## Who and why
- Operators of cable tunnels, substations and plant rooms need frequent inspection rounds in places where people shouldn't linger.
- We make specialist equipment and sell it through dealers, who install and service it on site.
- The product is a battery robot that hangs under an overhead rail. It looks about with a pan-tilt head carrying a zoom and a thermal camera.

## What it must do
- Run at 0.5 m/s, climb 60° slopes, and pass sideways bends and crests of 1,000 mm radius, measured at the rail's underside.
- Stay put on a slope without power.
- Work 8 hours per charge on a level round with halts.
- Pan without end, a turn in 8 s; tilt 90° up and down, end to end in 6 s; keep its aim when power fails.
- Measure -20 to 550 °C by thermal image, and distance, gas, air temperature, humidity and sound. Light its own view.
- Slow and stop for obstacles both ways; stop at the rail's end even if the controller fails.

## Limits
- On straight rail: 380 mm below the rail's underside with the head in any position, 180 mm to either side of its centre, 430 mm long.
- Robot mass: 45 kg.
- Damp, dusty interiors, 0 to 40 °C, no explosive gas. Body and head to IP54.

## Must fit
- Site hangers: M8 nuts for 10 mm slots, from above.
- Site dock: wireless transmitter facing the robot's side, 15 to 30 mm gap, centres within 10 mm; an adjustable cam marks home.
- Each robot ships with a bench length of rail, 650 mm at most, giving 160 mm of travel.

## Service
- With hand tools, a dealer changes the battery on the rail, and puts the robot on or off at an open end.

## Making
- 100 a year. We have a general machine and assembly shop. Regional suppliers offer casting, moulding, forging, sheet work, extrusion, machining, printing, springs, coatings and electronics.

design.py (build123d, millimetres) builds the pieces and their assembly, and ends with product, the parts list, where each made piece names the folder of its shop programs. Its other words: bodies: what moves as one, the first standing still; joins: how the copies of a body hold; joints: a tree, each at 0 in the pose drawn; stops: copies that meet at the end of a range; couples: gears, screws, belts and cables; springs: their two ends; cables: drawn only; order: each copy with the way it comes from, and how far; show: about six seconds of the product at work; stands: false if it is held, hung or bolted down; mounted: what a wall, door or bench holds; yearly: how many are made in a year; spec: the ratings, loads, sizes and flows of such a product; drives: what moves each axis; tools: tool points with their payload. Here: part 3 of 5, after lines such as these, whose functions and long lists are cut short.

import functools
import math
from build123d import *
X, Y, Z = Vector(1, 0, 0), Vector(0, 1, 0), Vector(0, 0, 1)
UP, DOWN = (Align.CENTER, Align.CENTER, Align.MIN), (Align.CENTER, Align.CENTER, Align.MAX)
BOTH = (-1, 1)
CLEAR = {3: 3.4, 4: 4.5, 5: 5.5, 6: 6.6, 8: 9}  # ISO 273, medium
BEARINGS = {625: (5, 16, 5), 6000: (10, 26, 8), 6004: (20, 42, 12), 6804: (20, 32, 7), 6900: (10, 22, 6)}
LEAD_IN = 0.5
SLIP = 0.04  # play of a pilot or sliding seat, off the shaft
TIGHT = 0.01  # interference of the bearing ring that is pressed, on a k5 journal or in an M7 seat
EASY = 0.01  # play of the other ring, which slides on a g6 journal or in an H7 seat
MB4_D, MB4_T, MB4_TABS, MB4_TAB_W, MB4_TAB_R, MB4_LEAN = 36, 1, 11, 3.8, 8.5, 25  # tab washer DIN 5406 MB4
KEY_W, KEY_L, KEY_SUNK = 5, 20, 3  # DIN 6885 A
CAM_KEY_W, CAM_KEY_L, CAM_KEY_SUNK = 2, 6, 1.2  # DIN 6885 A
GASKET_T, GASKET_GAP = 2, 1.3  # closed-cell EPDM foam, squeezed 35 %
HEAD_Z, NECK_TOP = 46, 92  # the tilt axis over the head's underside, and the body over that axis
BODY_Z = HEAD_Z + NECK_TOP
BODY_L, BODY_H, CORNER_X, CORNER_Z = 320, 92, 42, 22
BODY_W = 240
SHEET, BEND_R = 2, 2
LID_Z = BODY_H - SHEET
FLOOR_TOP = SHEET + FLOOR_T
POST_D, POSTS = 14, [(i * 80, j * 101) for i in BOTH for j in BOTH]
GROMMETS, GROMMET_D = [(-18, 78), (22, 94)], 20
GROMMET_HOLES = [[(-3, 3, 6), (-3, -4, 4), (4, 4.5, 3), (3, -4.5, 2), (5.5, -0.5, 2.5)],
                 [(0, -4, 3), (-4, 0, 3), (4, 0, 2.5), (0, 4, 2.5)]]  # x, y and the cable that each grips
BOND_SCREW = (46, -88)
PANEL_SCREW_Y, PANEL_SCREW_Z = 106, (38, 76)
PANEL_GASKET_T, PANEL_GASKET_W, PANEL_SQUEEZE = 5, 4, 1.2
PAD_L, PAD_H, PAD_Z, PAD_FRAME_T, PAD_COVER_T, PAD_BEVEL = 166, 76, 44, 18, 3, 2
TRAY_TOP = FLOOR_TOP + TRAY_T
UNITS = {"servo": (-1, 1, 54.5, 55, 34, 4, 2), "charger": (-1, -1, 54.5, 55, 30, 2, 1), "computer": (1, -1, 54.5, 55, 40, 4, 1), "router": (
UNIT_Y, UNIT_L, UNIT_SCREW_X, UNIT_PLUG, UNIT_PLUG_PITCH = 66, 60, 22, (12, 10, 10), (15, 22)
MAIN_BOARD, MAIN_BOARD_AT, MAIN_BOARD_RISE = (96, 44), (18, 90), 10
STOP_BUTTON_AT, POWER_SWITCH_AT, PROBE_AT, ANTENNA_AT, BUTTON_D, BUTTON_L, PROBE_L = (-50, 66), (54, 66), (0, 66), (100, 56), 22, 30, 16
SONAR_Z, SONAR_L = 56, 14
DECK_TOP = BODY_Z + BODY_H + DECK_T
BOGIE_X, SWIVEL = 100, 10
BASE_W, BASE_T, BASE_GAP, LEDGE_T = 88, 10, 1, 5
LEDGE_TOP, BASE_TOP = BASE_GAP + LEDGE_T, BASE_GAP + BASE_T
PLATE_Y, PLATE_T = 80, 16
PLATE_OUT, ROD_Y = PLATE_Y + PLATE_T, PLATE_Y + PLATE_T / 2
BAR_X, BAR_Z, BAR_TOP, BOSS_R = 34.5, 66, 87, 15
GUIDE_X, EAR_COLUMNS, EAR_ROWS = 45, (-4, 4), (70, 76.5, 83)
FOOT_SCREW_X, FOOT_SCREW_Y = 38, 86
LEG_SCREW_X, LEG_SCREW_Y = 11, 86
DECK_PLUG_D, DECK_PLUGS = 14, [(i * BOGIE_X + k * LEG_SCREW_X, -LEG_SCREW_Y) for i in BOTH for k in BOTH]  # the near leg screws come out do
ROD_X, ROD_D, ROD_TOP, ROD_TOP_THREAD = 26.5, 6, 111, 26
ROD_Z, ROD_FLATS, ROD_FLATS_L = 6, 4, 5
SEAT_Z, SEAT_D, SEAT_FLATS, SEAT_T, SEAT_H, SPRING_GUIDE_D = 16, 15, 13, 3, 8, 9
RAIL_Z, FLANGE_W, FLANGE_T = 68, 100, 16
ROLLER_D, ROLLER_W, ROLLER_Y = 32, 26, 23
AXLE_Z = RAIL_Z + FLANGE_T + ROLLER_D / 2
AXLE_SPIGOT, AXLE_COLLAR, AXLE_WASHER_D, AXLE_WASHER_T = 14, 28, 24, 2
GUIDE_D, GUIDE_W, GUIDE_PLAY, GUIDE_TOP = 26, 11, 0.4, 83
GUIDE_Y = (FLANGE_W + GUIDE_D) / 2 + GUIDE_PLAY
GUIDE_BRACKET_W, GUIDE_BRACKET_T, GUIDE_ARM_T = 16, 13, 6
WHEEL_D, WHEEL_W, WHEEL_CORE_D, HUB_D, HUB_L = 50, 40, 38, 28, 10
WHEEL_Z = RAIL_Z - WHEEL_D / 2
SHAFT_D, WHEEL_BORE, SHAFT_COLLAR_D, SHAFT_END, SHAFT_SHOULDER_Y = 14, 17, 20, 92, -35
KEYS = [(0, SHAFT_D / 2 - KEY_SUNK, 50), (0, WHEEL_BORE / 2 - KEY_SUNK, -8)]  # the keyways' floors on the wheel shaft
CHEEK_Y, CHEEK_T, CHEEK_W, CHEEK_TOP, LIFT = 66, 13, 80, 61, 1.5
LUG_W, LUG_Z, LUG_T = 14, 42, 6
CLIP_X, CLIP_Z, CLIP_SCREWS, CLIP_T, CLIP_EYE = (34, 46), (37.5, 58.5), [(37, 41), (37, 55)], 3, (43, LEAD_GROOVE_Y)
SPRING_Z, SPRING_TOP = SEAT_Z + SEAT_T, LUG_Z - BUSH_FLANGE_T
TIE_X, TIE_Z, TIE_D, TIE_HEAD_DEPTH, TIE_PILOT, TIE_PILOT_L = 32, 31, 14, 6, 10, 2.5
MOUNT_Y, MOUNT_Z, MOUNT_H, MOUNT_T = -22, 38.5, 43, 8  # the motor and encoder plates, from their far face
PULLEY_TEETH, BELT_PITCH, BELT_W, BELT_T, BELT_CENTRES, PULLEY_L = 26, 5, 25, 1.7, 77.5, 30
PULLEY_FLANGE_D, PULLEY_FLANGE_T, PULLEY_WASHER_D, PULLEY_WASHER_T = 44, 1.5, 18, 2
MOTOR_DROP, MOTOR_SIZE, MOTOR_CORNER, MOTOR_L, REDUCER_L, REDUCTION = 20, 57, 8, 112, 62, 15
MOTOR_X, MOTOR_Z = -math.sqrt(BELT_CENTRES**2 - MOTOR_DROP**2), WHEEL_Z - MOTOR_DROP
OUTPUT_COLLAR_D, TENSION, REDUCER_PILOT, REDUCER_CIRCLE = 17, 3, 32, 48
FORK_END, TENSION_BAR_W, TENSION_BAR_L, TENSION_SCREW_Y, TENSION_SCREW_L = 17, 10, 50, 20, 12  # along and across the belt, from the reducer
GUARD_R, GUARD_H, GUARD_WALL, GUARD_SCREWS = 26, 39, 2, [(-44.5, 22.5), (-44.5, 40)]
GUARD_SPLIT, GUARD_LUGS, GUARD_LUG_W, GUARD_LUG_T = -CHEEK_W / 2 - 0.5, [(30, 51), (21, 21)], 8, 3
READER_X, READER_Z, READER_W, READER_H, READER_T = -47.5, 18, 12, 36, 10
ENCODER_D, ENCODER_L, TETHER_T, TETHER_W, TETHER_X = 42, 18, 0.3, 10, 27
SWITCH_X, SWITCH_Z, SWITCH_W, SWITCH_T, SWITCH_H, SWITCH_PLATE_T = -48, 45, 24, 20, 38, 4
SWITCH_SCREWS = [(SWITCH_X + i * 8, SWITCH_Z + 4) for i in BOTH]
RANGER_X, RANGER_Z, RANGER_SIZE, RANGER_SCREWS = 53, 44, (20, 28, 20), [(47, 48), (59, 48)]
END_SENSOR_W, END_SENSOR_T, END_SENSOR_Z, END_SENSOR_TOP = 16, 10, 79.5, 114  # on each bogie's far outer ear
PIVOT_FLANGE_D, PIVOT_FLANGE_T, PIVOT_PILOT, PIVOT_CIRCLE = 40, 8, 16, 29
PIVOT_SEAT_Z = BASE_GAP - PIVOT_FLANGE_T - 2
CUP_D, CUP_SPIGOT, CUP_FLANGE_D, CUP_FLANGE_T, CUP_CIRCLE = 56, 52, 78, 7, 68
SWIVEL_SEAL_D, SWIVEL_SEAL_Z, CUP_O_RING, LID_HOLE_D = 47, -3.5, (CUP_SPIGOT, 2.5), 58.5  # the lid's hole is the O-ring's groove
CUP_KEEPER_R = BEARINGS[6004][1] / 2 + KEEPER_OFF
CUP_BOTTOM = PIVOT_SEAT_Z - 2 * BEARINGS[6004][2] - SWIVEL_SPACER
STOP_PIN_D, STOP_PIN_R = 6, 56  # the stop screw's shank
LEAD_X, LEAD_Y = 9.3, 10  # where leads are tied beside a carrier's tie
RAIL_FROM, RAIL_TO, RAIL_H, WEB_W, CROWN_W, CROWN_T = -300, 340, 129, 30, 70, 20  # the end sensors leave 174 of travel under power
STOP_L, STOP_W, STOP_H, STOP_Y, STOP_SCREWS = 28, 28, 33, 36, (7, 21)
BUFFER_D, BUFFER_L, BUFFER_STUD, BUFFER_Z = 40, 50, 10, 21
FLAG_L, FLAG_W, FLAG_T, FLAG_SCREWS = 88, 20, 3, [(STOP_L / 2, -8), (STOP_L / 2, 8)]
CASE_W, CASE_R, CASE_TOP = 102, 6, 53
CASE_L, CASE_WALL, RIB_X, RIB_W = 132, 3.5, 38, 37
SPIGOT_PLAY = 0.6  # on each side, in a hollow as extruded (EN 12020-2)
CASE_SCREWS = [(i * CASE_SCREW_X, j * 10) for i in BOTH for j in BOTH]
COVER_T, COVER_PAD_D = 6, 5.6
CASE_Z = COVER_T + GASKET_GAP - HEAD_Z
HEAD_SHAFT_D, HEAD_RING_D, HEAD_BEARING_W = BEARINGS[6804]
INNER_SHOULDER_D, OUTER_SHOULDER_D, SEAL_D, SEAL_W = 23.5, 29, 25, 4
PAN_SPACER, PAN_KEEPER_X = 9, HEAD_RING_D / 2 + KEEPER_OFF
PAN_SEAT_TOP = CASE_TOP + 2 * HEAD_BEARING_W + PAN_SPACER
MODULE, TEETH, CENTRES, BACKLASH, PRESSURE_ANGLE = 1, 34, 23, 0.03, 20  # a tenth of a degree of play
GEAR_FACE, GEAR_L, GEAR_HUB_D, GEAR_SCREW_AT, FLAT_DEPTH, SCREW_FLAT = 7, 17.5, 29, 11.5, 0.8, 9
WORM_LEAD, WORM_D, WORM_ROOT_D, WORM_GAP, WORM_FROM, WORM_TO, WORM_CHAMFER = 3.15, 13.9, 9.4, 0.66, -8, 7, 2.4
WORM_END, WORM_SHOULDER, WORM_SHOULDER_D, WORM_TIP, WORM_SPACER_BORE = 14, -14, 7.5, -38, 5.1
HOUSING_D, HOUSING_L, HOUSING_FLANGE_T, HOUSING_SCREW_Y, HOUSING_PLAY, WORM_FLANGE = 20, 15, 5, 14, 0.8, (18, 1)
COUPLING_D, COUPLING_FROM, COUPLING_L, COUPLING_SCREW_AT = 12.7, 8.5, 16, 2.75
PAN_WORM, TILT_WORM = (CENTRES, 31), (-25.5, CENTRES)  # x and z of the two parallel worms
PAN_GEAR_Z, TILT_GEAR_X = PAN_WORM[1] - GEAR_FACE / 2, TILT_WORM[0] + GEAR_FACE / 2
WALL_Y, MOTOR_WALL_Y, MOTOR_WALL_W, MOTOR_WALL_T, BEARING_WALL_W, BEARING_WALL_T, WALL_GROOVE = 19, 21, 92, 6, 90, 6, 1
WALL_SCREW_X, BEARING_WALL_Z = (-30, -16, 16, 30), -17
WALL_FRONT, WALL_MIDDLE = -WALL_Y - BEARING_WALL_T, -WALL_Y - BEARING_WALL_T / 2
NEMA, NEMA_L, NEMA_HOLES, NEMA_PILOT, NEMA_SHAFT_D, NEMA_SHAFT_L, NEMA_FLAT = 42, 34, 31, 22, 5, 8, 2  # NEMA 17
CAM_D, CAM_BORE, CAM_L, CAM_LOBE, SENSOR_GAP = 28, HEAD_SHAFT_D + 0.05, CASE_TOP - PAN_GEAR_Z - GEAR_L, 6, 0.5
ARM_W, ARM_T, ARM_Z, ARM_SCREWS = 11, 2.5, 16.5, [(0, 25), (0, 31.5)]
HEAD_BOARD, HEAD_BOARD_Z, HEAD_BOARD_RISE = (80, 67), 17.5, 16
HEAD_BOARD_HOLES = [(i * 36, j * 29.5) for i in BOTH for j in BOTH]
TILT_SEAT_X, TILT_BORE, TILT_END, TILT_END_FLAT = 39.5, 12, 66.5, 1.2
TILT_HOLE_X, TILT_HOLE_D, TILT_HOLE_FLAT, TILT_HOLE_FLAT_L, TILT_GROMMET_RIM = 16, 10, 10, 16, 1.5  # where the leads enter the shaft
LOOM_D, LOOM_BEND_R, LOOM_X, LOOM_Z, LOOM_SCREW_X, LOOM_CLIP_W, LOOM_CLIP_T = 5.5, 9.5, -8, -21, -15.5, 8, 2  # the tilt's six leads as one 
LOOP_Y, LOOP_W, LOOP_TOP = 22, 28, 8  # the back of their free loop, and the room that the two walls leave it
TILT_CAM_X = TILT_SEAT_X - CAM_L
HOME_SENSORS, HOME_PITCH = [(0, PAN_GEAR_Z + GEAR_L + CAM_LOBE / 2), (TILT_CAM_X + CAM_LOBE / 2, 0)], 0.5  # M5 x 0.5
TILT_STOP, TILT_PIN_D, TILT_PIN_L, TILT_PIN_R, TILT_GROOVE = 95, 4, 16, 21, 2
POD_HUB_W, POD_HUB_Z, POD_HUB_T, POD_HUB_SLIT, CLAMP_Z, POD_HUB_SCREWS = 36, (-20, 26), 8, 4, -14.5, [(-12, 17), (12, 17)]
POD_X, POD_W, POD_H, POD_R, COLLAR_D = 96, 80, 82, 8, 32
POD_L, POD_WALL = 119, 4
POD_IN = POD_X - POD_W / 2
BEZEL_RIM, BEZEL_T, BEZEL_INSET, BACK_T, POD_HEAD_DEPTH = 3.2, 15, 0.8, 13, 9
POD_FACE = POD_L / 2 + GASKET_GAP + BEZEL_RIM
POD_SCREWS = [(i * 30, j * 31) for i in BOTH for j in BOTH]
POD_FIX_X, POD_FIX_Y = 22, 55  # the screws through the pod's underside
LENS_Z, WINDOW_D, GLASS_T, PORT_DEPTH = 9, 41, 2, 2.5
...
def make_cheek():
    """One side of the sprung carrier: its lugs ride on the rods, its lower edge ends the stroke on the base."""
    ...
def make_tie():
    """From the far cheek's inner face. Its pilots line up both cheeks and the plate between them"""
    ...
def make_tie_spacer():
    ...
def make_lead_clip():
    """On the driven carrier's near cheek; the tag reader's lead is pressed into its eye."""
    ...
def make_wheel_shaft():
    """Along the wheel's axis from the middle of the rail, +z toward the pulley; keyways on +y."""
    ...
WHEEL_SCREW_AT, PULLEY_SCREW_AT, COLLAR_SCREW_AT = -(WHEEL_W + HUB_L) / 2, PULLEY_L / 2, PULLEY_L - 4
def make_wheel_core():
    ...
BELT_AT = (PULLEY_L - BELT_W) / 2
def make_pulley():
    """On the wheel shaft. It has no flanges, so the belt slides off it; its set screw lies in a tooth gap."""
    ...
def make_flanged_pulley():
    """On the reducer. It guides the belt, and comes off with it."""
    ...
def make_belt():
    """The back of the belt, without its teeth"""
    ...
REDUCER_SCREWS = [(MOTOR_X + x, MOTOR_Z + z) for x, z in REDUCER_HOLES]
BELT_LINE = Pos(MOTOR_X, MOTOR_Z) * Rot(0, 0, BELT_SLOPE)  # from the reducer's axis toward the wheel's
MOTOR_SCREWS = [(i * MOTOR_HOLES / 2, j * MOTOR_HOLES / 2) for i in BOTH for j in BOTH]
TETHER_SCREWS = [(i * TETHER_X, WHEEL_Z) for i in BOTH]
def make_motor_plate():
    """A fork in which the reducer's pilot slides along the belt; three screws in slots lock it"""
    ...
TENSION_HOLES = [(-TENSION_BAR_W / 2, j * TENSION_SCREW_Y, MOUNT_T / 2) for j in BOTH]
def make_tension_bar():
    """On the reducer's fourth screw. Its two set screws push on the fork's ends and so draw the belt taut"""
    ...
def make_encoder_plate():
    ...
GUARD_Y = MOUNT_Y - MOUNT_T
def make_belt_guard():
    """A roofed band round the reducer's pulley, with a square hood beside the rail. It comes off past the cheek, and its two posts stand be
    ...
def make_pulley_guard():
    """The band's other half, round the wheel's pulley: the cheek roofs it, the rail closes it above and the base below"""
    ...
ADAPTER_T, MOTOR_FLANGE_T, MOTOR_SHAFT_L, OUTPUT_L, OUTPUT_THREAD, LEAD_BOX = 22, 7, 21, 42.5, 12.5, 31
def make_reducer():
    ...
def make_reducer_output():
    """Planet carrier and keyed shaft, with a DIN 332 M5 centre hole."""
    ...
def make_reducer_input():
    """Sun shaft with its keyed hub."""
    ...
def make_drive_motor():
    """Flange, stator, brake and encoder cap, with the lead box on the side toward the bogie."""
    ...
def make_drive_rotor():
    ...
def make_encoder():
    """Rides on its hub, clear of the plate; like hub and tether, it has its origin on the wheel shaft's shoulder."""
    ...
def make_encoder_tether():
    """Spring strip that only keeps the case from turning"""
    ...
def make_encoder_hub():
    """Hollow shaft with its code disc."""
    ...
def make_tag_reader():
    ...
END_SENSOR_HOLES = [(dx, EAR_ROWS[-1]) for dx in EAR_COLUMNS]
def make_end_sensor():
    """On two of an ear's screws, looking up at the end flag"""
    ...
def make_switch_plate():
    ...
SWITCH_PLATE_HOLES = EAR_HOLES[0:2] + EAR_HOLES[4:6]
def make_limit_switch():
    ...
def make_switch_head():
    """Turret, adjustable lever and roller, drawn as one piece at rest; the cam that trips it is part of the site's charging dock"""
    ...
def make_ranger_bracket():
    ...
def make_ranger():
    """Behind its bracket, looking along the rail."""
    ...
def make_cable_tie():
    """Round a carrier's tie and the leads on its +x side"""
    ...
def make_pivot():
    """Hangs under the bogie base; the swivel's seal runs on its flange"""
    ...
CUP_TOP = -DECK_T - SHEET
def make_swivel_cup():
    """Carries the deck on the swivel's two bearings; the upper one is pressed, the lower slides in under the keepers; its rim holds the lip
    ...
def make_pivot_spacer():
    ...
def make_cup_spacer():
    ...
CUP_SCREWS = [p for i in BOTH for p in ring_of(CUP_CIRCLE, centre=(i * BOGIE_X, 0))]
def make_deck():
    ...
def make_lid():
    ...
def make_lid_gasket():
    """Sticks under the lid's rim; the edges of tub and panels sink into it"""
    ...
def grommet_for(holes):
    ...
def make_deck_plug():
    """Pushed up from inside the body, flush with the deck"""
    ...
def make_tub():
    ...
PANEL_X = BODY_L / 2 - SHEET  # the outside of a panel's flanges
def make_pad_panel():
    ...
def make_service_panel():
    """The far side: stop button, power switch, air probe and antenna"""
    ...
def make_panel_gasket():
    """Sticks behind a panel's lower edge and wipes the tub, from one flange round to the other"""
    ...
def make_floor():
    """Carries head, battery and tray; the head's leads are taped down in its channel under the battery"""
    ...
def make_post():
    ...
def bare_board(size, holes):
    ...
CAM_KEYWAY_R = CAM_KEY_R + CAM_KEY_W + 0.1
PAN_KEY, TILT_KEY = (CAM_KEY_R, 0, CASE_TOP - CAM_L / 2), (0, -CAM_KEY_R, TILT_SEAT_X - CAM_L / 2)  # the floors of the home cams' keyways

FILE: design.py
def make_head_cover():
    """Origin on its gasket face; the spigot enters the case, and four pads meet it and set the gasket's squeeze."""
    with BuildPart() as part:
        slab(CASE_W, CASE_L, CASE_R, -COVER_T, 0)
        chamfer(part.edges().group_by(Axis.Z)[0], 2)
        slab(2 * RIB_X - 10, CASE_L - 2 * (CASE_WALL + SPIGOT_PLAY), 4, 0, 2.5)
        slab(2 * RIB_X - 16, CASE_L - 2 * CASE_WALL - 6, 8, 3 - COVER_T, 2.5, Mode.SUBTRACT)
        disc(COVER_PAD_D, 0, GASKET_GAP, where=CASE_SCREWS)
        sunk(level(CASE_SCREWS, -COVER_T), -Z, 3, COVER_T + GASKET_GAP)
    return part.part


def nema_holes(worm):
    return [(worm[0] + i * NEMA_HOLES / 2, worm[1] + j * NEMA_HOLES / 2) for i in BOTH for j in BOTH]


def make_motor_wall():
    """Both steppers side by side; the couplings take up where it stands"""
    with BuildPart() as part:
        slab(MOTOR_WALL_W, CASE_TOP, 2, 0, MOTOR_WALL_T, centre=(0, CASE_TOP / 2))
        slab(LOOP_W, 2 * LOOP_TOP, 6.5, 0, MOTOR_WALL_T, Mode.SUBTRACT, (LOOP_W / 2, 0))
        drilled(level([PAN_WORM, TILT_WORM], 0), -Z, NEMA_PILOT + 0.1, MOTOR_WALL_T, LEAD_IN)
        sunk(level(nema_holes(PAN_WORM) + nema_holes(TILT_WORM), MOTOR_WALL_T), Z, 3, MOTOR_WALL_T)
        tapped([(x, CASE_TOP, MOTOR_WALL_T / 2) for x in WALL_SCREW_X], Y, 3, 7.5)
    return part.part


HOUSING_SCREWS = [(PAN_WORM[0], PAN_WORM[1] + j * HOUSING_SCREW_Y) for j in BOTH] + [(TILT_WORM[0] + i * HOUSING_SCREW_Y, TILT_WORM[1]) for i in BOTH]
HEAD_BOARD_FEET = [(x, HEAD_BOARD_Z + z) for x, z in HEAD_BOARD_HOLES]


def make_bearing_wall():
    """Carries the worms' housings, the home sensors, the rotor arm, the head's board and the clip of the tilt's leads.
    The tilt's housing sits in a bored seat; the pan's floats, and a jack screw pushes it into mesh"""
    top, t = CASE_TOP + WALL_GROOVE, BEARING_WALL_T
    with BuildPart() as part:
        with BuildSketch() as outline:
            w, arm, over_arm = BEARING_WALL_W / 2, ARM_W / 2 + 1.5, ARM_Z + ARM_T + 1.5
            arch = [(-arm, BEARING_WALL_Z), (-arm, over_arm), (arm, over_arm), (arm, LOOP_TOP), (LOOP_W, LOOP_TOP), (LOOP_W, BEARING_WALL_Z)]
            Polygon((-w, top), (-w, BEARING_WALL_Z), *arch, (w, BEARING_WALL_Z), (w, top), align=None)
            fillet(outline.vertices(), 3.5)
        extrude(amount=t)
        drilled([(*PAN_WORM, t)], Z, HOUSING_D + HOUSING_PLAY, t, 0.3)
        drilled([(*TILT_WORM, t)], Z, HOUSING_D, t, 0.3)
        drilled(level(HOME_SENSORS, t), Z, 5, t)
        drilled(level(HOUSING_SCREWS + ARM_SCREWS + HEAD_BOARD_FEET, t), Z, 3, t)
        tapped([(x, top, t / 2) for x in WALL_SCREW_X], Y, 3, 8)
        tapped([(LOOM_SCREW_X, BEARING_WALL_Z, t / 2)], -Y, 3, 7.5)
        drilled([(BEARING_WALL_W / 2, PAN_WORM[1], t / 2)], X, 3, BEARING_WALL_W / 2 - PAN_WORM[0])
    return part.part


def make_loom_clip():
    """Under the bearing wall; origin on its screw, the leads along y."""
    with BuildPart() as part:
        block((-3.5, LOOM_X - LOOM_SCREW_X), (-LOOM_CLIP_W / 2, LOOM_CLIP_W / 2), (-LOOM_CLIP_T, 0))
        with Locations(at((LOOM_X - LOOM_SCREW_X, 0, LOOM_Z - BEARING_WALL_Z), Y)):
            Cylinder(BEARING_WALL_Z - LOOM_Z - 0.1, LOOM_CLIP_W)
            Cylinder(LOOM_D / 2, LOOM_CLIP_W, mode=Mode.SUBTRACT)
        drilled([(0, 0, 0)], Z, CLEAR[3], LOOM_CLIP_T)
    return part.part


HOUSING_FROM = WORM_SHOULDER - WORM_FLANGE[1] - HOUSING_L


def make_worm_housing():
    """Holds a worm in two flanged bearings; along the worm"""
    with BuildPart() as part:
        with BuildSketch(Plane.XY.offset(HOUSING_FROM)):
            SlotOverall(2 * HOUSING_SCREW_Y + 8, HOUSING_D - SLIP, rotation=90)
        extrude(amount=HOUSING_FLANGE_T)
        disc(HOUSING_D - SLIP, HOUSING_FROM, HOUSING_FROM + HOUSING_L)
        turned([(BEARINGS[625][1] - TIGHT, HOUSING_FROM, HOUSING_FROM + HOUSING_L)], Mode.SUBTRACT, (0.3, 0.3))
        drilled([(0, j * HOUSING_SCREW_Y, WALL_FRONT) for j in BOTH], Z, 3 + HOUSING_PLAY, HOUSING_FLANGE_T)
    return part.part


def make_worm_spacer():
    """Between the inner rings, it takes the nut's 2 N m past the balls. It is faced to their gap as measured under 20 N, so the worm has no end float"""
    return spacer(WORM_SPACER_BORE, WORM_SHOULDER_D, HOUSING_L + 2 * (WORM_FLANGE[1] - BEARINGS[625][2]))


def make_flanged_ring():
    """F625."""
    d, t = WORM_FLANGE
    with BuildPart() as part:
        disc(d, 0, t)
        disc(BEARINGS[625][1] - 1, 0, t, Mode.SUBTRACT)
        add(outer_ring(625))
    return part.part


def make_coupling():
    """Two hubs and their sliding disc, drawn as one piece"""
    with BuildPart() as part:
        turned([(COUPLING_D, 0, COUPLING_L)], ends=(0.3, 0.3))
        drilled([(0, 0, 0)], -Z, NEMA_SHAFT_D, 2 * COUPLING_SCREW_AT + 0.3)
        drilled([(0, 0, COUPLING_L)], Z, NEMA_SHAFT_D, 2 * COUPLING_SCREW_AT + 0.3)
        drilled(COUPLING_SCREWS, X, 3, COUPLING_D / 2)
    return part.part


COUPLING_SCREWS = [(COUPLING_D / 2, 0, z) for z in (COUPLING_SCREW_AT, COUPLING_L - COUPLING_SCREW_AT)]


def make_stepper():
    """On its mounting face, shaft toward +z."""
    with BuildPart() as part:
        with BuildSketch() as frame:
            Rectangle(NEMA, NEMA)
            chamfer(frame.vertices(), 4)
        extrude(amount=-NEMA_L)
        disc(NEMA_PILOT, 0, 2)
        turned([(5.1, 2 - NEMA_L, 7 - NEMA_L), (26, 7 - NEMA_L, -7), (5.1, -7, 2)], Mode.SUBTRACT, (0, 0))
        drilled(level(nema_holes((0, 0)), 0), Z, 3, 4.5)
    return part.part


def make_stepper_rotor():
    with BuildPart() as part:
        turned([(5, 2.1 - NEMA_L, 7.5 - NEMA_L), (25.6, 7.5 - NEMA_L, -7.1), (NEMA_SHAFT_D - 0.02, -7.1, NEMA_SHAFT_L)], ends=(0, 0.3))
        block((NEMA_FLAT, 3), (-3, 3), (3, NEMA_SHAFT_L), Mode.SUBTRACT)
    return part.part


def make_worm():
    """One start, right hand, with hardened and polished flanks, blunt run-outs and a flat for the coupling"""
    root, tip = WORM_ROOT_D / 2, WORM_D / 2 + 0.2
    flare = WORM_GAP / 2 + (tip - root) * math.tan(math.radians(PRESSURE_ANGLE))
    with BuildPart(mode=Mode.PRIVATE) as turn:
        with BuildLine():
            path = Helix(WORM_LEAD, WORM_LEAD, root)
        with BuildSketch(Plane.XZ):
            Polygon((root, -WORM_GAP / 2), (tip, -flare), (tip, flare), (root, WORM_GAP / 2), align=None)
        sweep(path=path, is_frenet=True)
    with BuildPart() as part:
        turned([(BEARINGS[625][0] - EASY, WORM_TIP, WORM_SHOULDER), (WORM_SHOULDER_D, WORM_SHOULDER, WORM_FROM), (WORM_D, WORM_FROM, WORM_TO), (NEMA_SHAFT_D - 0.02, WORM_TO, WORM_END)])
        chamfer([e for e in part.edges().filter_by(GeomType.CIRCLE) if e.radius > WORM_ROOT_D / 2], WORM_CHAMFER)
        for k in range(math.floor(WORM_FROM / WORM_LEAD) - 1, math.ceil(WORM_TO / WORM_LEAD)):
            add(Pos(0, 0, k * WORM_LEAD) * turn.part, mode=Mode.SUBTRACT)
        block((NEMA_FLAT, 3), (-3, 3), (COUPLING_FROM + 0.5, WORM_END), Mode.SUBTRACT)
    return part.part


def gear_outline(aside):
    """The wheel's section at aside from its middle plane, with a gap on +x: each flank is what the worm's section there rolls out."""
    lead, slope = WORM_LEAD / 2 / math.pi, math.tan(math.radians(PRESSURE_ANGLE))
    pitch, throat = TEETH * lead, WORM_ROOT_D / 2 + 0.25 * MODULE
    tip = min(CENTRES - math.sqrt(throat**2 - aside**2), pitch + 1.5 * MODULE)

    def flank(r, side):
        """The radius and angle on the wheel that the worm touches with its radius r."""
        depth = math.sqrt(r**2 - aside**2)
        along = side * ((WORM_LEAD - WORM_GAP + BACKLASH) / 2 - (r - WORM_ROOT_D / 2) * slope) + lead * math.atan2(aside, depth)
        lean = side * slope * depth / r + lead * aside / r**2
        contact = (pitch - CENTRES + depth) / lean
        return math.hypot(CENTRES - depth, contact), math.atan2(contact, CENTRES - depth) + (along - contact) / pitch

    def points(side):
        """Tip, middle and foot of the flank, and the root under it."""
        way = [flank(throat + (WORM_D / 2 - throat) * k / 200, side) for k in range(201)]
        way = [p for p, q in zip(way, way[1:]) if tip >= p[0] > q[0]]
        return [(tip, way[0][1]), way[len(way) // 3], way[-1], (CENTRES - math.sqrt((WORM_D / 2 + 0.25 * MODULE)**2 - aside**2), way[-1][1])]

    def turn(polar, k):
        return [(r * math.cos(a + 2 * math.pi * k / TEETH), r * math.sin(a + 2 * math.pi * k / TEETH)) for r, a in polar]

    low, high = points(-1), points(1)
    with BuildSketch() as outline:
        with BuildLine():
            for k in range(TEETH):
                a, b = turn(low, k), turn(high, k)
                ThreePointArc(*a[:3])
                Polyline(a[2], a[3], b[3], b[2])
                ThreePointArc(*b[2::-1])
                Line(b[0], turn(low, k + 1)[0])
        make_face()
    return outline.sketch


def make_worm_wheel():
    """Throated, so that it meets the worm along a line: 240 MPa at the rated torque"""
    with BuildPart() as part:
        loft([Pos(0, 0, GEAR_FACE / 2 + aside) * gear_outline(aside) for aside in (-GEAR_FACE / 2, 0, GEAR_FACE / 2)])
        turned([(GEAR_HUB_D, GEAR_FACE, GEAR_L - 2), (INNER_SHOULDER_D, GEAR_L - 2, GEAR_L)], ends=(0, 0))
        turned([(HEAD_SHAFT_D + 0.02, 0, GEAR_L)], Mode.SUBTRACT)
        drilled([(0, -GEAR_HUB_D / 2, GEAR_SCREW_AT)], -Y, 4, GEAR_HUB_D / 2)
    return part.part


def cam_blank():
    """A half-moon: its sensor tells which side of 0 the axis stands, and finds 0 at its edge"""
    with BuildPart() as part:
        disc(CAM_D, 0, CAM_LOBE)
        block((-CAM_D, 0), (-CAM_D, CAM_D), (0, CAM_LOBE), Mode.SUBTRACT)
        disc(INNER_SHOULDER_D, 0, CAM_L)
        fillet([e for e in part.edges().filter_by(Axis.Z) if abs(e.center().X) < 0.01 and abs(e.center().Y) < CAM_D / 2 - 1], 1.6)
        turned([(CAM_BORE, 0, CAM_L)], Mode.SUBTRACT, (0.3, 0.3))
    return part.part


def make_home_cam():
    """Its key clocks it to the shaft"""
    with BuildPart() as part:
        add(cam_blank())
        block((0, CAM_KEYWAY_R), (-CAM_KEY_W / 2, CAM_KEY_W / 2), (0, CAM_L), Mode.SUBTRACT)
    return part.part


def make_inner_spacer():
    return spacer(HEAD_SHAFT_D + 0.1, INNER_SHOULDER_D, PAN_SPACER)


def make_outer_spacer():
    return spacer(OUTER_SHOULDER_D - 0.5, HEAD_RING_D - 0.1, PAN_SPACER)


SENSOR_REACH, SENSOR_BACK = -WALL_FRONT - CAM_D / 2 - SENSOR_GAP, 7


def make_home_sensor():
    with BuildPart() as part:
        disc(5, -SENSOR_REACH, SENSOR_BACK)
        hexagon(7, 0, 3)
    return part.part


def make_head_board():
    return bare_board(HEAD_BOARD, HEAD_BOARD_HOLES)


def make_tilt_shaft():
    """Hollow, along z, with its flats, its keyway and the grommet's hole on -y"""
    r, flat = HEAD_SHAFT_D / 2, TILT_GEAR_X - GEAR_SCREW_AT
    with BuildPart() as part:
        turned([(HEAD_SHAFT_D - EASY, -TILT_END, TILT_GEAR_X), (INNER_SHOULDER_D, TILT_GEAR_X, TILT_CAM_X), (HEAD_SHAFT_D - EASY, TILT_CAM_X, TILT_END)])
        turned([(TILT_BORE, -TILT_END, TILT_END)], Mode.SUBTRACT)
        block((-r, r), (-2 * r, FLAT_DEPTH - r), (flat - SCREW_FLAT / 2, flat + SCREW_FLAT / 2), Mode.SUBTRACT)
        for i in BOTH:
            block((-r, r), (-2 * r, TILT_END_FLAT - r), (i * (POD_IN - 1), i * TILT_END), Mode.SUBTRACT)
        block((-r, r), (-2 * r, -TILT_HOLE_FLAT), (TILT_HOLE_X - TILT_HOLE_FLAT_L / 2, TILT_HOLE_X + TILT_HOLE_FLAT_L / 2), Mode.SUBTRACT)
        drilled([(0, -TILT_HOLE_FLAT, TILT_HOLE_X)], -Y, TILT_HOLE_D, TILT_HOLE_FLAT, LEAD_IN)
        keyway(TILT_KEY, -Y, CAM_KEY_W, CAM_KEY_L)
    return part.part


def make_tilt_grommet():
    """Lines the hole in the tilt shaft, from its flat to the bore."""
    foot = TILT_BORE / 2 - TILT_HOLE_FLAT
    with BuildPart() as part:
        turned([(TILT_HOLE_D + 0.2, foot, 0), (TILT_HOLE_D + 3, 0, TILT_GROMMET_RIM)])
        turned([(LOOM_D, foot, TILT_GROMMET_RIM)], Mode.SUBTRACT)
    return part.part


COLLAR_X = TILT_SEAT_X + HEAD_BEARING_W


def make_tilt_collar():
    """Spaces a pod from the bearing; the lip seal runs on it."""
    land, length = CASE_W / 2 + 0.5 - COLLAR_X, POD_IN - COLLAR_X
    with BuildPart() as part:
        turned([(SEAL_D, 0, land), (COLLAR_D, land, length)])
        turned([(HEAD_SHAFT_D + 0.1, 0, length)], Mode.SUBTRACT)
    return part.part


def pod_section():
    with BuildSketch() as section:
        RectangleRounded(POD_W, POD_H, POD_R)
        RectangleRounded(POD_W - 2 * POD_WALL, POD_H - 2 * POD_WALL, POD_R - POD_WALL, mode=Mode.SUBTRACT)
    return section.sketch


def make_pod():
    """A tube along y; the D-hole in its -x wall keys it to the tilt shaft."""
    r = HEAD_SHAFT_D / 2 + 0.04
    with BuildPart() as part:
        extrude(Plane.XZ * pod_section(), POD_L / 2, both=True)
        with BuildSketch(Plane.YZ.offset(-POD_W / 2)):
            Circle(r)
            with Locations((0, TILT_END_FLAT - r)):
                Rectangle(2 * r, r, align=(Align.CENTER, Align.MAX), mode=Mode.SUBTRACT)
        extrude(amount=POD_WALL, mode=Mode.SUBTRACT)
        drilled([(0, 0, POD_H / 2)], Z, 6, POD_WALL)
        sunk([(-POD_W / 2, y, z) for y, z in POD_HUB_SCREWS], -X, 4, POD_WALL)
        drilled([(-POD_W / 2, 0, TILT_PIN_R)], -X, TILT_PIN_D + 0.2, POD_WALL)
        sunk(POD_FIXINGS, -Z, 3, POD_WALL)
    return part.part


POD_FIXINGS = [(i * POD_FIX_X, j * POD_FIX_Y, -POD_H / 2) for j in BOTH for i in BOTH]
TILT_PIN_X = CASE_W / 2 - TILT_GROOVE + 0.4


def make_pod_hub():
    """Screwed inside a pod's wall, it clamps the tilt shaft by a screw that a driver reaches along the tube, and carries the stop pin"""
    low, high = POD_HUB_Z
    with BuildPart() as part:
        slab(POD_HUB_W, high - low, 2, 0, POD_HUB_T, centre=(0, (low + high) / 2))
        disc(HEAD_SHAFT_D + 0.02, 0, POD_HUB_T, Mode.SUBTRACT)
        block((-POD_HUB_SLIT / 2, POD_HUB_SLIT / 2), (low, 0), (0, POD_HUB_T), Mode.SUBTRACT)
        drilled([(POD_HUB_W / 2, CLAMP_Z, POD_HUB_T / 2)], X, CLEAR[4], POD_HUB_W / 2)
        drilled([(-POD_HUB_W / 2, CLAMP_Z, POD_HUB_T / 2)], -X, 4, POD_HUB_W / 2)
        drilled(level(POD_HUB_SCREWS, POD_HUB_T), Z, 4, POD_HUB_T)
        drilled([(0, TILT_PIN_R, POD_HUB_T)], Z, TILT_PIN_D - TIGHT, POD_HUB_T)
    return part.part


def pod_spigot(z0, z1, mode=Mode.ADD):
    """It lies on the pod's floor, and is clear of the other three walls."""
    slab(POD_W - 2 * (POD_WALL + SPIGOT_PLAY), POD_H - 2 * (POD_WALL + SPIGOT_PLAY), POD_R - POD_WALL, z0, z1, mode, (0, -SPIGOT_PLAY))


def make_pod_gasket():
    with BuildPart() as part:
        slab(POD_W - 2 * BEZEL_INSET, POD_H - 2 * BEZEL_INSET, POD_R - BEZEL_INSET, 0, GASKET_T)
        pod_spigot(0, GASKET_T, Mode.SUBTRACT)
    return part.part


def pod_end(thickness, inset):
    """A rim with a spigot behind it, which two screws draw down on the pod's floor; its outer face at z = 0."""
    with BuildPart() as part:
        slab(POD_W - 2 * inset, POD_H - 2 * inset, POD_R - inset, -BEZEL_RIM, 0)
        chamfer(part.edges().group_by(Axis.Z)[-1], LEAD_IN)
        pod_spigot(-thickness, -BEZEL_RIM)
        chamfer(part.edges().group_by(Axis.Z)[0], LEAD_IN)
        tapped([(i * POD_FIX_X, POD_WALL - POD_H / 2, POD_FIX_Y - POD_FACE) for i in BOTH], -Y, 3, 7)
    return part.part

def make_camera_bezel():
    with BuildPart() as part:
        add(pod_end(BEZEL_T, BEZEL_INSET))
        tapped(level(POD_SCREWS, -BEZEL_T), -Z, 4, 8)
        drilled([(0, LENS_Z, 0)], Z, WINDOW_D, PORT_DEPTH)
        drilled([(0, LENS_Z, 0)], Z, WINDOW_D - 5, BEZEL_T)
        drilled(level(LAMPS, 0), Z, LAMP_D, PORT_DEPTH)
        drilled(level([LIGHT_SENSOR_AT], 0), Z, LIGHT_SENSOR_D, PORT_DEPTH)
        with BuildSketch():
            with Locations(STRIP_AT):
                SlotOverall(STRIP_L, STRIP_W, rotation=90)
        extrude(amount=-STRIP_DEPTH, mode=Mode.SUBTRACT)
        drilled(level([*LAMPS, LIGHT_SENSOR_AT, STRIP_AT], 0), Z, 4.5, BEZEL_T)
    return part.part


GERMANIUM_DEPTH, MIC_DEPTH = THERMAL_CONE + 1, 2


def make_thermal_bezel():
    with BuildPart() as part:
        add(pod_end(BEZEL_T, BEZEL_INSET))
        tapped(level(POD_SCREWS, -BEZEL_T), -Z, 4, 8)
        drilled([(0, LENS_Z, 0)], Z, THERMAL_D, BEZEL_T, THERMAL_CONE)
        drilled([(0, LENS_Z, -BEZEL_T)], -Z, GERMANIUM_D + 2, BEZEL_T - GERMANIUM_DEPTH)
        drilled([(0, MIC_Z, -BEZEL_T)], -Z, MIC_D, BEZEL_T - MIC_DEPTH)
        drilled(level([(0, MIC_Z), *[p for d in MIC_RINGS for p in ring_of(d, centre=(0, MIC_Z))]], 0), Z, MIC_HOLE_D, MIC_DEPTH)
    return part.part


def make_pod_back():
    with BuildPart() as part:
        add(pod_end(BACK_T, 0))
        drilled(level(POD_SCREWS, 0), Z, CLEAR[4], BACK_T)
        drilled(level(POD_SCREWS, 0), Z, 7.5, POD_HEAD_DEPTH)
        tapped(level(SHELF_SCREWS, -BACK_T), -Z, 3, 7.5)
    return part.part


SHELF_BACK = POD_FACE - BACK_T
SHELF_LINE = [(SHELF_FROM, SHELF_Z - SHEET / 2), (SHELF_BACK - SHEET / 2, SHELF_Z - SHEET / 2), (SHELF_BACK - SHEET / 2, SHELF_LEG_TOP)]


def make_camera_shelf():
    """Holds either camera on the pod's back"""
    with BuildPart() as part:
        extrude(folded(SHELF_LINE, SHEET, BEND_R, Plane.YZ), SHELF_W / 2, both=True)
        drilled(level(CAMERA_SCREWS + NETWORK_SCREWS, SHELF_Z), Z, CLEAR[3], SHEET)
        drilled([(x, SHELF_BACK, z) for x, z in SHELF_SCREWS], Y, CLEAR[3], SHEET)
    return part.part


def camera(width, height, front, back, barrel, nose):
    """A module on the shelf, its lens toward -y."""
    with BuildPart() as part:
        block((-width / 2, width / 2), (front, back), (SHELF_Z, SHELF_Z + height))
        chamfer(part.edges().filter_by(Axis.Y).group_by(Axis.Z)[-1], 5)
        with Locations(at((0, front, LENS_Z), -Y)):
            Cylinder(barrel / 2, front - nose, align=UP)
        drilled([(0, nose, LENS_Z)], -Y, barrel - 8, 0.5, 2)
        drilled(level(CAMERA_SCREWS, SHELF_Z), -Z, 3, 5.5)
    return part.part


def make_network_bridge():
    """Under the zoom camera's shelf, its sockets toward the tilt shaft"""
    with BuildPart() as part:
        block((-NETWORK_W / 2, NETWORK_W / 2), NETWORK_Y, (SHELF_Z - SHEET - NETWORK_H, SHELF_Z - SHEET))
        drilled(level(NETWORK_SCREWS, SHELF_Z - SHEET), Z, 3, 5.5)
    return part.part


def make_lamp(d):
    with BuildPart() as part:
        turned([(4.2, -LAMP_STEM, -PORT_DEPTH), (d - 0.2, -PORT_DEPTH, 0.6)], ends=(0, 0.6))
    return part.part


def make_light_strip():
    with BuildPart() as part:
        with BuildSketch(Plane.XY.offset(-STRIP_DEPTH)):
            SlotOverall(STRIP_L - 0.2, STRIP_W - 0.2, rotation=90)
        extrude(amount=STRIP_DEPTH + 2)
        fillet(part.edges().group_by(Axis.Z)[-1], 1)
    return part.part


def pane(d, t):
    with BuildPart() as part:
        disc(d, 0, t)
    return part.part


def make_breather():
    with BuildPart() as part:
        turned([(6, -POD_WALL, 0), (15, 0, 2.5)], ends=(0, 1))
        hexagon(4, 0.5, 2.5, Mode.SUBTRACT)
    return part.part


# ================================================================ places
BODY, HEAD, RAIL = Pos(0, 0, BODY_Z), Pos(0, 0, HEAD_Z), Pos(0, 0, DECK_TOP + RAIL_Z)
HALF_TURN = Rot(0, 0, 180)
BOGIES = DRIVEN, IDLE = [Pos(i * BOGIE_X, 0, DECK_TOP) for i in BOTH]
SIDES = [b * turn for b in BOGIES for turn in (Pos(), HALF_TURN)]  # near and far side of each bogie
RODS = [s * Pos(i * ROD_X, -ROD_Y, 0) for s in SIDES for i in BOTH]
AXLES = [s * at((0, -PLATE_Y, AXLE_Z), Y) for s in SIDES]
GUIDES = [s * Pos(i * GUIDE_X, -GUIDE_Y, GUIDE_TOP) for s in SIDES for i in BOTH]
SHAFTS = [b * upright(0) * Pos(0, WHEEL_Z) for b in BOGIES]
REDUCER = DRIVEN * upright(MOUNT_Y) * Pos(MOTOR_X, MOTOR_Z)
MOTOR = REDUCER * Pos(0, 0, -REDUCER_L)
PULLEYS = [SHAFTS[0] * Pos(0, 0, -SHAFT_SHOULDER_Y), REDUCER * Pos(0, 0, MOUNT_Y - SHAFT_SHOULDER_Y)]
ENCODER_HUB = SHAFTS[1] * Pos(0, 0, -SHAFT_SHOULDER_Y)
GUARD = DRIVEN * upright(GUARD_Y)
TENSIONER = DRIVEN * upright(MOUNT_Y) * BELT_LINE
LEAD_TIES = [b * upright(LEAD_Y) * Pos(i * TIE_X, TIE_Z) * Rot(0, 0, 90 - 90 * i) for b, i in ((DRIVEN, 1), (IDLE, -1), (IDLE, 1))]
EARS = [s * upright(-PLATE_OUT) for s in SIDES]
SWITCH = EARS[2] * Pos(0, 0, SWITCH_PLATE_T)
END_SENSORS = [EARS[1] * Pos(GUIDE_X, 0), EARS[3] * Pos(-GUIDE_X, 0)]
TAKEN = {1: EAR_HOLES[10:], 2: EAR_HOLES[:8], 3: EAR_HOLES[4:6]}  # by the longer screws of sensors and brackets
EAR_SCREWS = [(k, p) for k in range(4) for p in EAR_HOLES if p not in TAKEN.get(k, ())]
STOPS = [RAIL * Pos(RAIL_FROM, STOP_Y, FLANGE_T), RAIL * Pos(RAIL_TO, STOP_Y, FLANGE_T) * HALF_TURN]
FLAGS = [STOPS[0] * Pos(0, 0, STOP_H), STOPS[1] * Pos(0, 0, STOP_H + FLAG_T) * Rot(180, 0, 0)]
PANELS = [BODY * turn * Pos(0, -BODY_W / 2, 0) for turn in (Pos(), HALF_TURN)]
PAD = BODY * upright(-BODY_W / 2) * Pos(0, PAD_Z)
UNIT_PLACES = {name: BODY * at((end * PANEL_X, side * UNIT_Y, z), -end * X, Y) for name, (end, side, z, *_) in UNITS.items()}
DEVICES = [BODY * at((x, BODY_W / 2, z), Y) for x, z in (STOP_BUTTON_AT, POWER_SWITCH_AT, PROBE_AT, ANTENNA_AT)]
SONARS = [BODY * at((i * BODY_L / 2, 0, SONAR_Z), i * X) for i in BOTH]
MAIN_BOARD_Z = TRAY_TOP + MAIN_BOARD_RISE
FRONT_WALL = HEAD * upright(WALL_FRONT)
WORMS = [HEAD * at((PAN_WORM[0], 0, PAN_WORM[1]), Y, X), HEAD * at((TILT_WORM[0], 0, TILT_WORM[1]), Y, -Z)]
STEPPERS = [w * Pos(0, 0, MOTOR_WALL_Y + MOTOR_WALL_T) * Rot(180, 0, 0) for w in WORMS]
WORM_BEARINGS = [w * place for w in WORMS for place in (Pos(0, 0, HOUSING_FROM - WORM_FLANGE[1]), Pos(0, 0, WORM_SHOULDER) * Rot(180, 0, 0))]
COUPLINGS = [w * Pos(0, 0, COUPLING_FROM) for w in WORMS]
JACK = HEAD * at((PAN_WORM[0], WALL_MIDDLE, PAN_WORM[1]), X)
LOOM_CLIP = HEAD * Pos(LOOM_SCREW_X, WALL_MIDDLE, BEARING_WALL_Z)
GEARS = [HEAD * Pos(0, 0, PAN_GEAR_Z), HEAD * at((TILT_GEAR_X, 0, 0), -X, -Y)]
LOCKNUTS = [b * Pos(0, 0, CUP_BOTTOM - MB4_T) for b in BOGIES] + [GEARS[0] * Pos(0, 0, -MB4_T)]
OUTWARD = [HEAD * at((0, 0, 0), i * X) for i in BOTH]  # along the tilt axis, to the left and to the right
TILT_SHAFT = HEAD * at((0, 0, 0), X, Y)
HEAD_BEARINGS = [HEAD * Pos(0, 0, z) for z in (CASE_TOP, PAN_SEAT_TOP - HEAD_BEARING_W)] + [o * Pos(0, 0, TILT_SEAT_X) for o in OUTWARD]
PODS = [HEAD * Pos(i * POD_X, 0, 0) for i in BOTH]
TUBES = [PODS[0] * HALF_TURN, PODS[1]]
POD_HUBS = [t * at((POD_WALL - POD_W / 2, 0, 0), X, Y) for t in TUBES]
BEZELS = [p * upright(-POD_FACE) for p in PODS]
BACKS = [p * HALF_TURN * upright(-POD_FACE) for p in PODS]
COVER = HEAD * Pos(0, 0, CASE_Z - GASKET_GAP)


def each(shape, places, points=((0, 0, 0),), way=Z):
    """Copies of shape at points of each place, their z along way."""
    return [place * (Pos(*p) if way == Z else at(p, way)) * shape for place in places for p in points]


if __name__ == "__main__":
    roller_seats = [(0, 0, AXLE_SEAT), (0, 0, AXLE_SEAT + ROLLER_W - BEARINGS[6900][2])]
    cup_seats = [(0, 0, CUP_BOTTOM), (0, 0, PIVOT_SEAT_Z - BEARINGS[6004][2])]
    cheeks = [s * upright(-CHEEK_Y) for s in SIDES]
    lamp = make_lamp(LAMP_D)
    assembly = Compound(children=[
        RAIL * make_rail(),  # Rail-1
        *each(make_end_stop(), STOPS),  # End stop
        *each(make_buffer(), STOPS, [(STOP_L, 0, BUFFER_Z)], X),  # Buffer
        *each(screw("sunk", 5, 25), [RAIL], level(RAIL_HOLES, 0), -Z),  # End stop screw
        *each(make_end_flag(), FLAGS),  # End flag
        *each(screw("button", 4, 8), STOPS, level(FLAG_SCREWS, STOP_H + FLAG_T)),  # Flag screw

        *each(make_bogie_base(), BOGIES),  # Bogie base
        *each(screw("cap", STOP_PIN_D, 16), BOGIES, [(0, STOP_PIN_R, BASE_TOP)]),  # Stop screw
        *each(make_pivot(), BOGIES),  # Pivot
        *each(screw("sunk", 5, 16), BOGIES, level(ring_of(PIVOT_CIRCLE), BASE_TOP)),  # Pivot screw
        *each(make_side_plate(), [s * upright(-PLATE_Y) for s in SIDES]),  # Side plate
        *each(screw("cap", 4, 10), SIDES, [(i * FOOT_SCREW_X, -FOOT_SCREW_Y, BASE_TOP) for i in BOTH]),  # Foot screw
        *each(screw("sunk", 5, 16), SIDES, [(i * LEG_SCREW_X, -LEG_SCREW_Y, BASE_GAP) for i in BOTH], -Z),  # Leg screw
        *each(make_spring_rod(), RODS, [(0, 0, ROD_Z)]),  # Spring rod
        *each(nyloc(6), RODS, [(0, 0, BAR_TOP)]),  # Rod nut
        *each(make_spring_seat(), RODS, [(0, 0, SEAT_Z)]),  # Spring seat
        *each(make_drive_spring(), RODS[:4], [(0, 0, SPRING_Z)]),  # Drive spring
        *each(make_main_spring(), RODS[4:], [(0, 0, SPRING_Z)]),  # Main spring
        *each(make_rebound_spring(), RODS, [(0, 0, LUG_Z + LUG_T)]),  # Rebound spring
        *each(make_load_axle(), AXLES),  # Load axle
        *each(sleeve(8.4, AXLE_WASHER_D, AXLE_WASHER_T), EARS, [(0, AXLE_Z, 0)]),  # Axle washer
        *each(screw("button", 8, 16), EARS, [(0, AXLE_Z, AXLE_WASHER_T)]),  # Axle screw
        *each(make_roller_core(), AXLES, roller_seats[:1]),  # Roller core
        *each(make_roller_tread(), AXLES, roller_seats[:1]),  # Roller tread
        *each(inner_ring(6900), AXLES, roller_seats),  # Roller bearing inner
        *each(outer_ring(6900), AXLES, roller_seats),  # Roller bearing outer
        *each(make_roller_spacer(), AXLES, [(0, 0, AXLE_SEAT + BEARINGS[6900][2])]),  # Roller spacer
        *each(sleeve(6.4, 12, 1.6), AXLES, [(0, 0, AXLE_SEAT + ROLLER_W)]),  # Roller washer
        *each(screw("button", 6, 10), AXLES, [(0, 0, AXLE_SEAT + ROLLER_W + 1.6)]),  # Roller screw
        *each(make_guide_bracket(), GUIDES),  # Guide bracket
        *each(sleeve(5, 9, GUIDE_W), GUIDES, [(0, 0, -GUIDE_W)]),  # Guide roller ring
        *each(tread(9.1, GUIDE_D, 0.5 - GUIDE_W, -0.5), GUIDES),  # Guide roller tyre
        *each(screw("button", 5, 30), GUIDES, [(0, 0, -GUIDE_W)], -Z),  # Guide bolt
        *each(nyloc(5), GUIDES, [(0, 0, GUIDE_ARM_T)]),  # Guide nut
        *[EARS[k] * Pos(*p) * screw("button", 3, 10) for k, p in EAR_SCREWS],  # Ear screw
        *each(make_end_sensor(), END_SENSORS),  # End sensor
        *each(screw("button", 3, 20), END_SENSORS, level(END_SENSOR_HOLES, END_SENSOR_T)),  # End sensor screw

        *each(make_cheek(), cheeks),  # Cheek
        *each(make_rod_bush(), RODS[0:2] + RODS[4:6], [(0, 0, LUG_Z)]),  # Rod bush
        *each(make_float_bush(), RODS[2:4] + RODS[6:8], [(0, 0, LUG_Z)]),  # Float bush
        *each(inner_ring(6000), cheeks, [(0, WHEEL_Z, 0)]),  # Wheel bearing inner
        *each(outer_ring(6000), cheeks, [(0, WHEEL_Z, 0)]),  # Wheel bearing outer
        *each(make_tie(), [b * upright(CHEEK_Y) for b in BOGIES], TIES),  # Tie
        *each(make_tie_spacer(), [b * upright(MOUNT_Y - MOUNT_T) for b in BOGIES], TIES),  # Tie spacer
        *each(screw("cap", 6, 16), cheeks, level(TIES, CHEEK_T - TIE_HEAD_DEPTH)),  # Tie screw
        cheeks[0] * make_lead_clip(),  # Lead clip-1
        *each(screw("button", 3, 8), cheeks[:1], level(CLIP_SCREWS, CHEEK_T + CLIP_T)),  # Clip screw
        *each(make_wheel_shaft(), SHAFTS),  # Wheel shaft
        *each(key(KEY_W, KEY_L), [s * at(floor, Y, X) for s in SHAFTS for floor in KEYS]),  # Key
        *each(make_wheel_core(), SHAFTS),  # Wheel core
        *each(tread(WHEEL_CORE_D, WHEEL_D, -WHEEL_W / 2, WHEEL_W / 2), SHAFTS),  # Wheel tread
        *each(screw("set", 4, 5), [s * Pos(0, (SHAFT_D - WHEEL_BORE) / 2, WHEEL_SCREW_AT) for s in SHAFTS] + [PULLEYS[0] * Pos(0, 0, PULLEY_SCREW_AT), ENCODER_HUB * Pos(0, 0, COLLAR_SCREW_AT)], [(0, -SHAFT_D / 2 - 5, 0)], -Y),  # Hub screw
        *each(make_cable_tie(), LEAD_TIES),  # Cable tie
        DRIVEN * upright(MOUNT_Y) * make_motor_plate(),  # Motor plate-1
        REDUCER * make_reducer(),  # Reducer-1
        REDUCER * make_reducer_output(),  # Reducer output-1
        REDUCER * make_reducer_input(),  # Reducer input-1
        *each(screw("cap", 4, 16), [GUARD], REDUCER_SCREWS),  # Reducer screw
        TENSIONER * Pos(-REDUCER_CIRCLE / 2, 0) * make_tension_bar(),  # Tension bar-1
        *each(screw("set", 4, TENSION_SCREW_L), [TENSIONER], [(-FORK_END - TENSION_SCREW_L, y, z) for _, y, z in TENSION_HOLES], -X),  # Tension screw
        MOTOR * make_drive_motor(),  # Drive motor-1
        MOTOR * make_drive_rotor(),  # Drive rotor-1
        *each(screw("cap", 4, 16), [MOTOR], level(MOTOR_SCREWS, -MOTOR_FLANGE_T), -Z),  # Motor screw
        PULLEYS[0] * make_pulley(),  # Pulley-1
        PULLEYS[1] * make_flanged_pulley(),  # Flanged pulley-1
        PULLEYS[1] * Pos(0, 0, PULLEY_L) * sleeve(CLEAR[5], PULLEY_WASHER_D, PULLEY_WASHER_T),  # Pulley washer-1
        PULLEYS[1] * Pos(0, 0, PULLEY_L + PULLEY_WASHER_T) * screw("button", 5, 12),  # Pulley screw-1
        PULLEYS[0] * Pos(0, 0, BELT_AT) * make_belt(),  # Belt-1
        GUARD * make_belt_guard(),  # Belt guard-1
        GUARD * make_pulley_guard(),  # Pulley guard-1
        *each(screw("button", 3, 8), [GUARD], level(GUARD_LUGS, GUARD_LUG_T)),  # Lug screw
        GUARD * Pos(0, 0, GUARD_H) * make_tag_reader(),  # Tag reader-1
        *each(screw("cap", 3, 55), [GUARD], level(GUARD_SCREWS, GUARD_H + READER_T)),  # Guard screw
        IDLE * upright(MOUNT_Y) * make_encoder_plate(),  # Encoder plate-1
        ENCODER_HUB * make_encoder(),  # Encoder-1
        ENCODER_HUB * make_encoder_hub(),  # Encoder hub-1
        ENCODER_HUB * make_encoder_tether(),  # Encoder tether-1
        *each(screw("button", 3, 6), [IDLE * upright(MOUNT_Y)], level(TETHER_SCREWS, MOUNT_T + TETHER_T)),  # Tether screw
        EARS[2] * make_switch_plate(),  # Switch plate-1
        *each(screw("sunk", 3, 14), [SWITCH], SWITCH_PLATE_HOLES),  # Switch plate screw
        SWITCH * make_limit_switch(),  # Limit switch-1
        SWITCH * make_switch_head(),  # Limit switch head-1
        *each(screw("cap", 3, 25), [SWITCH], level(SWITCH_SCREWS, SWITCH_T)),  # Switch screw
        EARS[2] * make_ranger_bracket(),  # Ranger bracket-1
        *each(screw("button", 3, 12), [EARS[2]], level(EAR_HOLES[6:8], SHEET)),  # Ranger bracket screw
        EARS[2] * make_ranger(),  # Laser ranger-1
        *each(screw("button", 3, 8), [EARS[2]], level(RANGER_SCREWS, SHEET)),  # Ranger screw

        BODY * Pos(0, 0, BODY_H) * make_deck(),  # Deck-1
        BODY * Pos(0, 0, LID_Z) * make_lid(),  # Lid-1
        BODY * Pos(0, 0, LID_Z - GASKET_T) * make_lid_gasket(),  # Lid gasket-1
        Pos(*BOND_SCREW, DECK_TOP) * screw("sunk", 4, 16),  # Bond screw-1
        at((*BOND_SCREW, DECK_TOP + CUP_TOP), -Z) * nut(4, 7, 3.2),  # Bond nut-1
        Pos(*GROMMETS[0], DECK_TOP) * grommet_for(GROMMET_HOLES[0]),  # Motor grommet-1
        Pos(*GROMMETS[1], DECK_TOP) * grommet_for(GROMMET_HOLES[1]),  # Sensor grommet-1
        *each(make_deck_plug(), [Pos()], level(DECK_PLUGS, DECK_TOP)),  # Deck plug
        *each(make_swivel_cup(), BOGIES),  # Swivel cup
        *each(o_ring(*CUP_O_RING), BOGIES, [(0, 0, CUP_TOP + SHEET / 2)]),  # Cup seal
        *each(lip_seal(PIVOT_FLANGE_D, SWIVEL_SEAL_D), BOGIES, [(0, 0, SWIVEL_SEAL_Z)]),  # Swivel seal
        *each(screw("cap", 5, 16), [Pos()], level(CUP_SCREWS, DECK_TOP + CUP_TOP - CUP_FLANGE_T), -Z),  # Cup screw
        *each(inner_ring(6004), BOGIES, cup_seats),  # Swivel bearing inner
        *each(outer_ring(6004), BOGIES, cup_seats),  # Swivel bearing outer
        *each(make_pivot_spacer(), BOGIES, [(0, 0, CUP_BOTTOM + BEARINGS[6004][2])]),  # Pivot spacer
        *each(make_cup_spacer(), BOGIES, [(0, 0, CUP_BOTTOM + BEARINGS[6004][2])]),  # Cup spacer
        *each(keeper(), BOGIES, [(0, j * CUP_KEEPER_R, CUP_BOTTOM) for j in BOTH], -Z),  # Cup keeper
        *each(make_tab_washer(), LOCKNUTS),  # Tab washer
        *each(make_locknut(), LOCKNUTS),  # Locknut
        *each(make_post(), [BODY], level(POSTS, FLOOR_TOP)),  # Post
        *each(screw("sunk", 5, 20), [Pos()], level(POSTS, DECK_TOP)),  # Deck screw
        *each(screw("button", 5, 20), [BODY], level(POSTS, 0), -Z),  # Floor screw
        BODY * make_tub(),  # Tub-1
        BODY * Pos(0, 0, SHEET) * make_floor(),  # Floor-1
        PANELS[0] * make_pad_panel(),  # Pad panel-1
        PANELS[1] * make_service_panel(),  # Service panel-1
        *each(make_panel_gasket(), [p * upright(SHEET + PANEL_GASKET_T) for p in PANELS]),  # Panel gasket
        *[p * at((i * (PANEL_X - SHEET), BODY_W / 2 - PANEL_SCREW_Y, z), -i * X) * clinch_nut(4) for p in PANELS for i in BOTH for z in PANEL_SCREW_Z],  # Panel nut
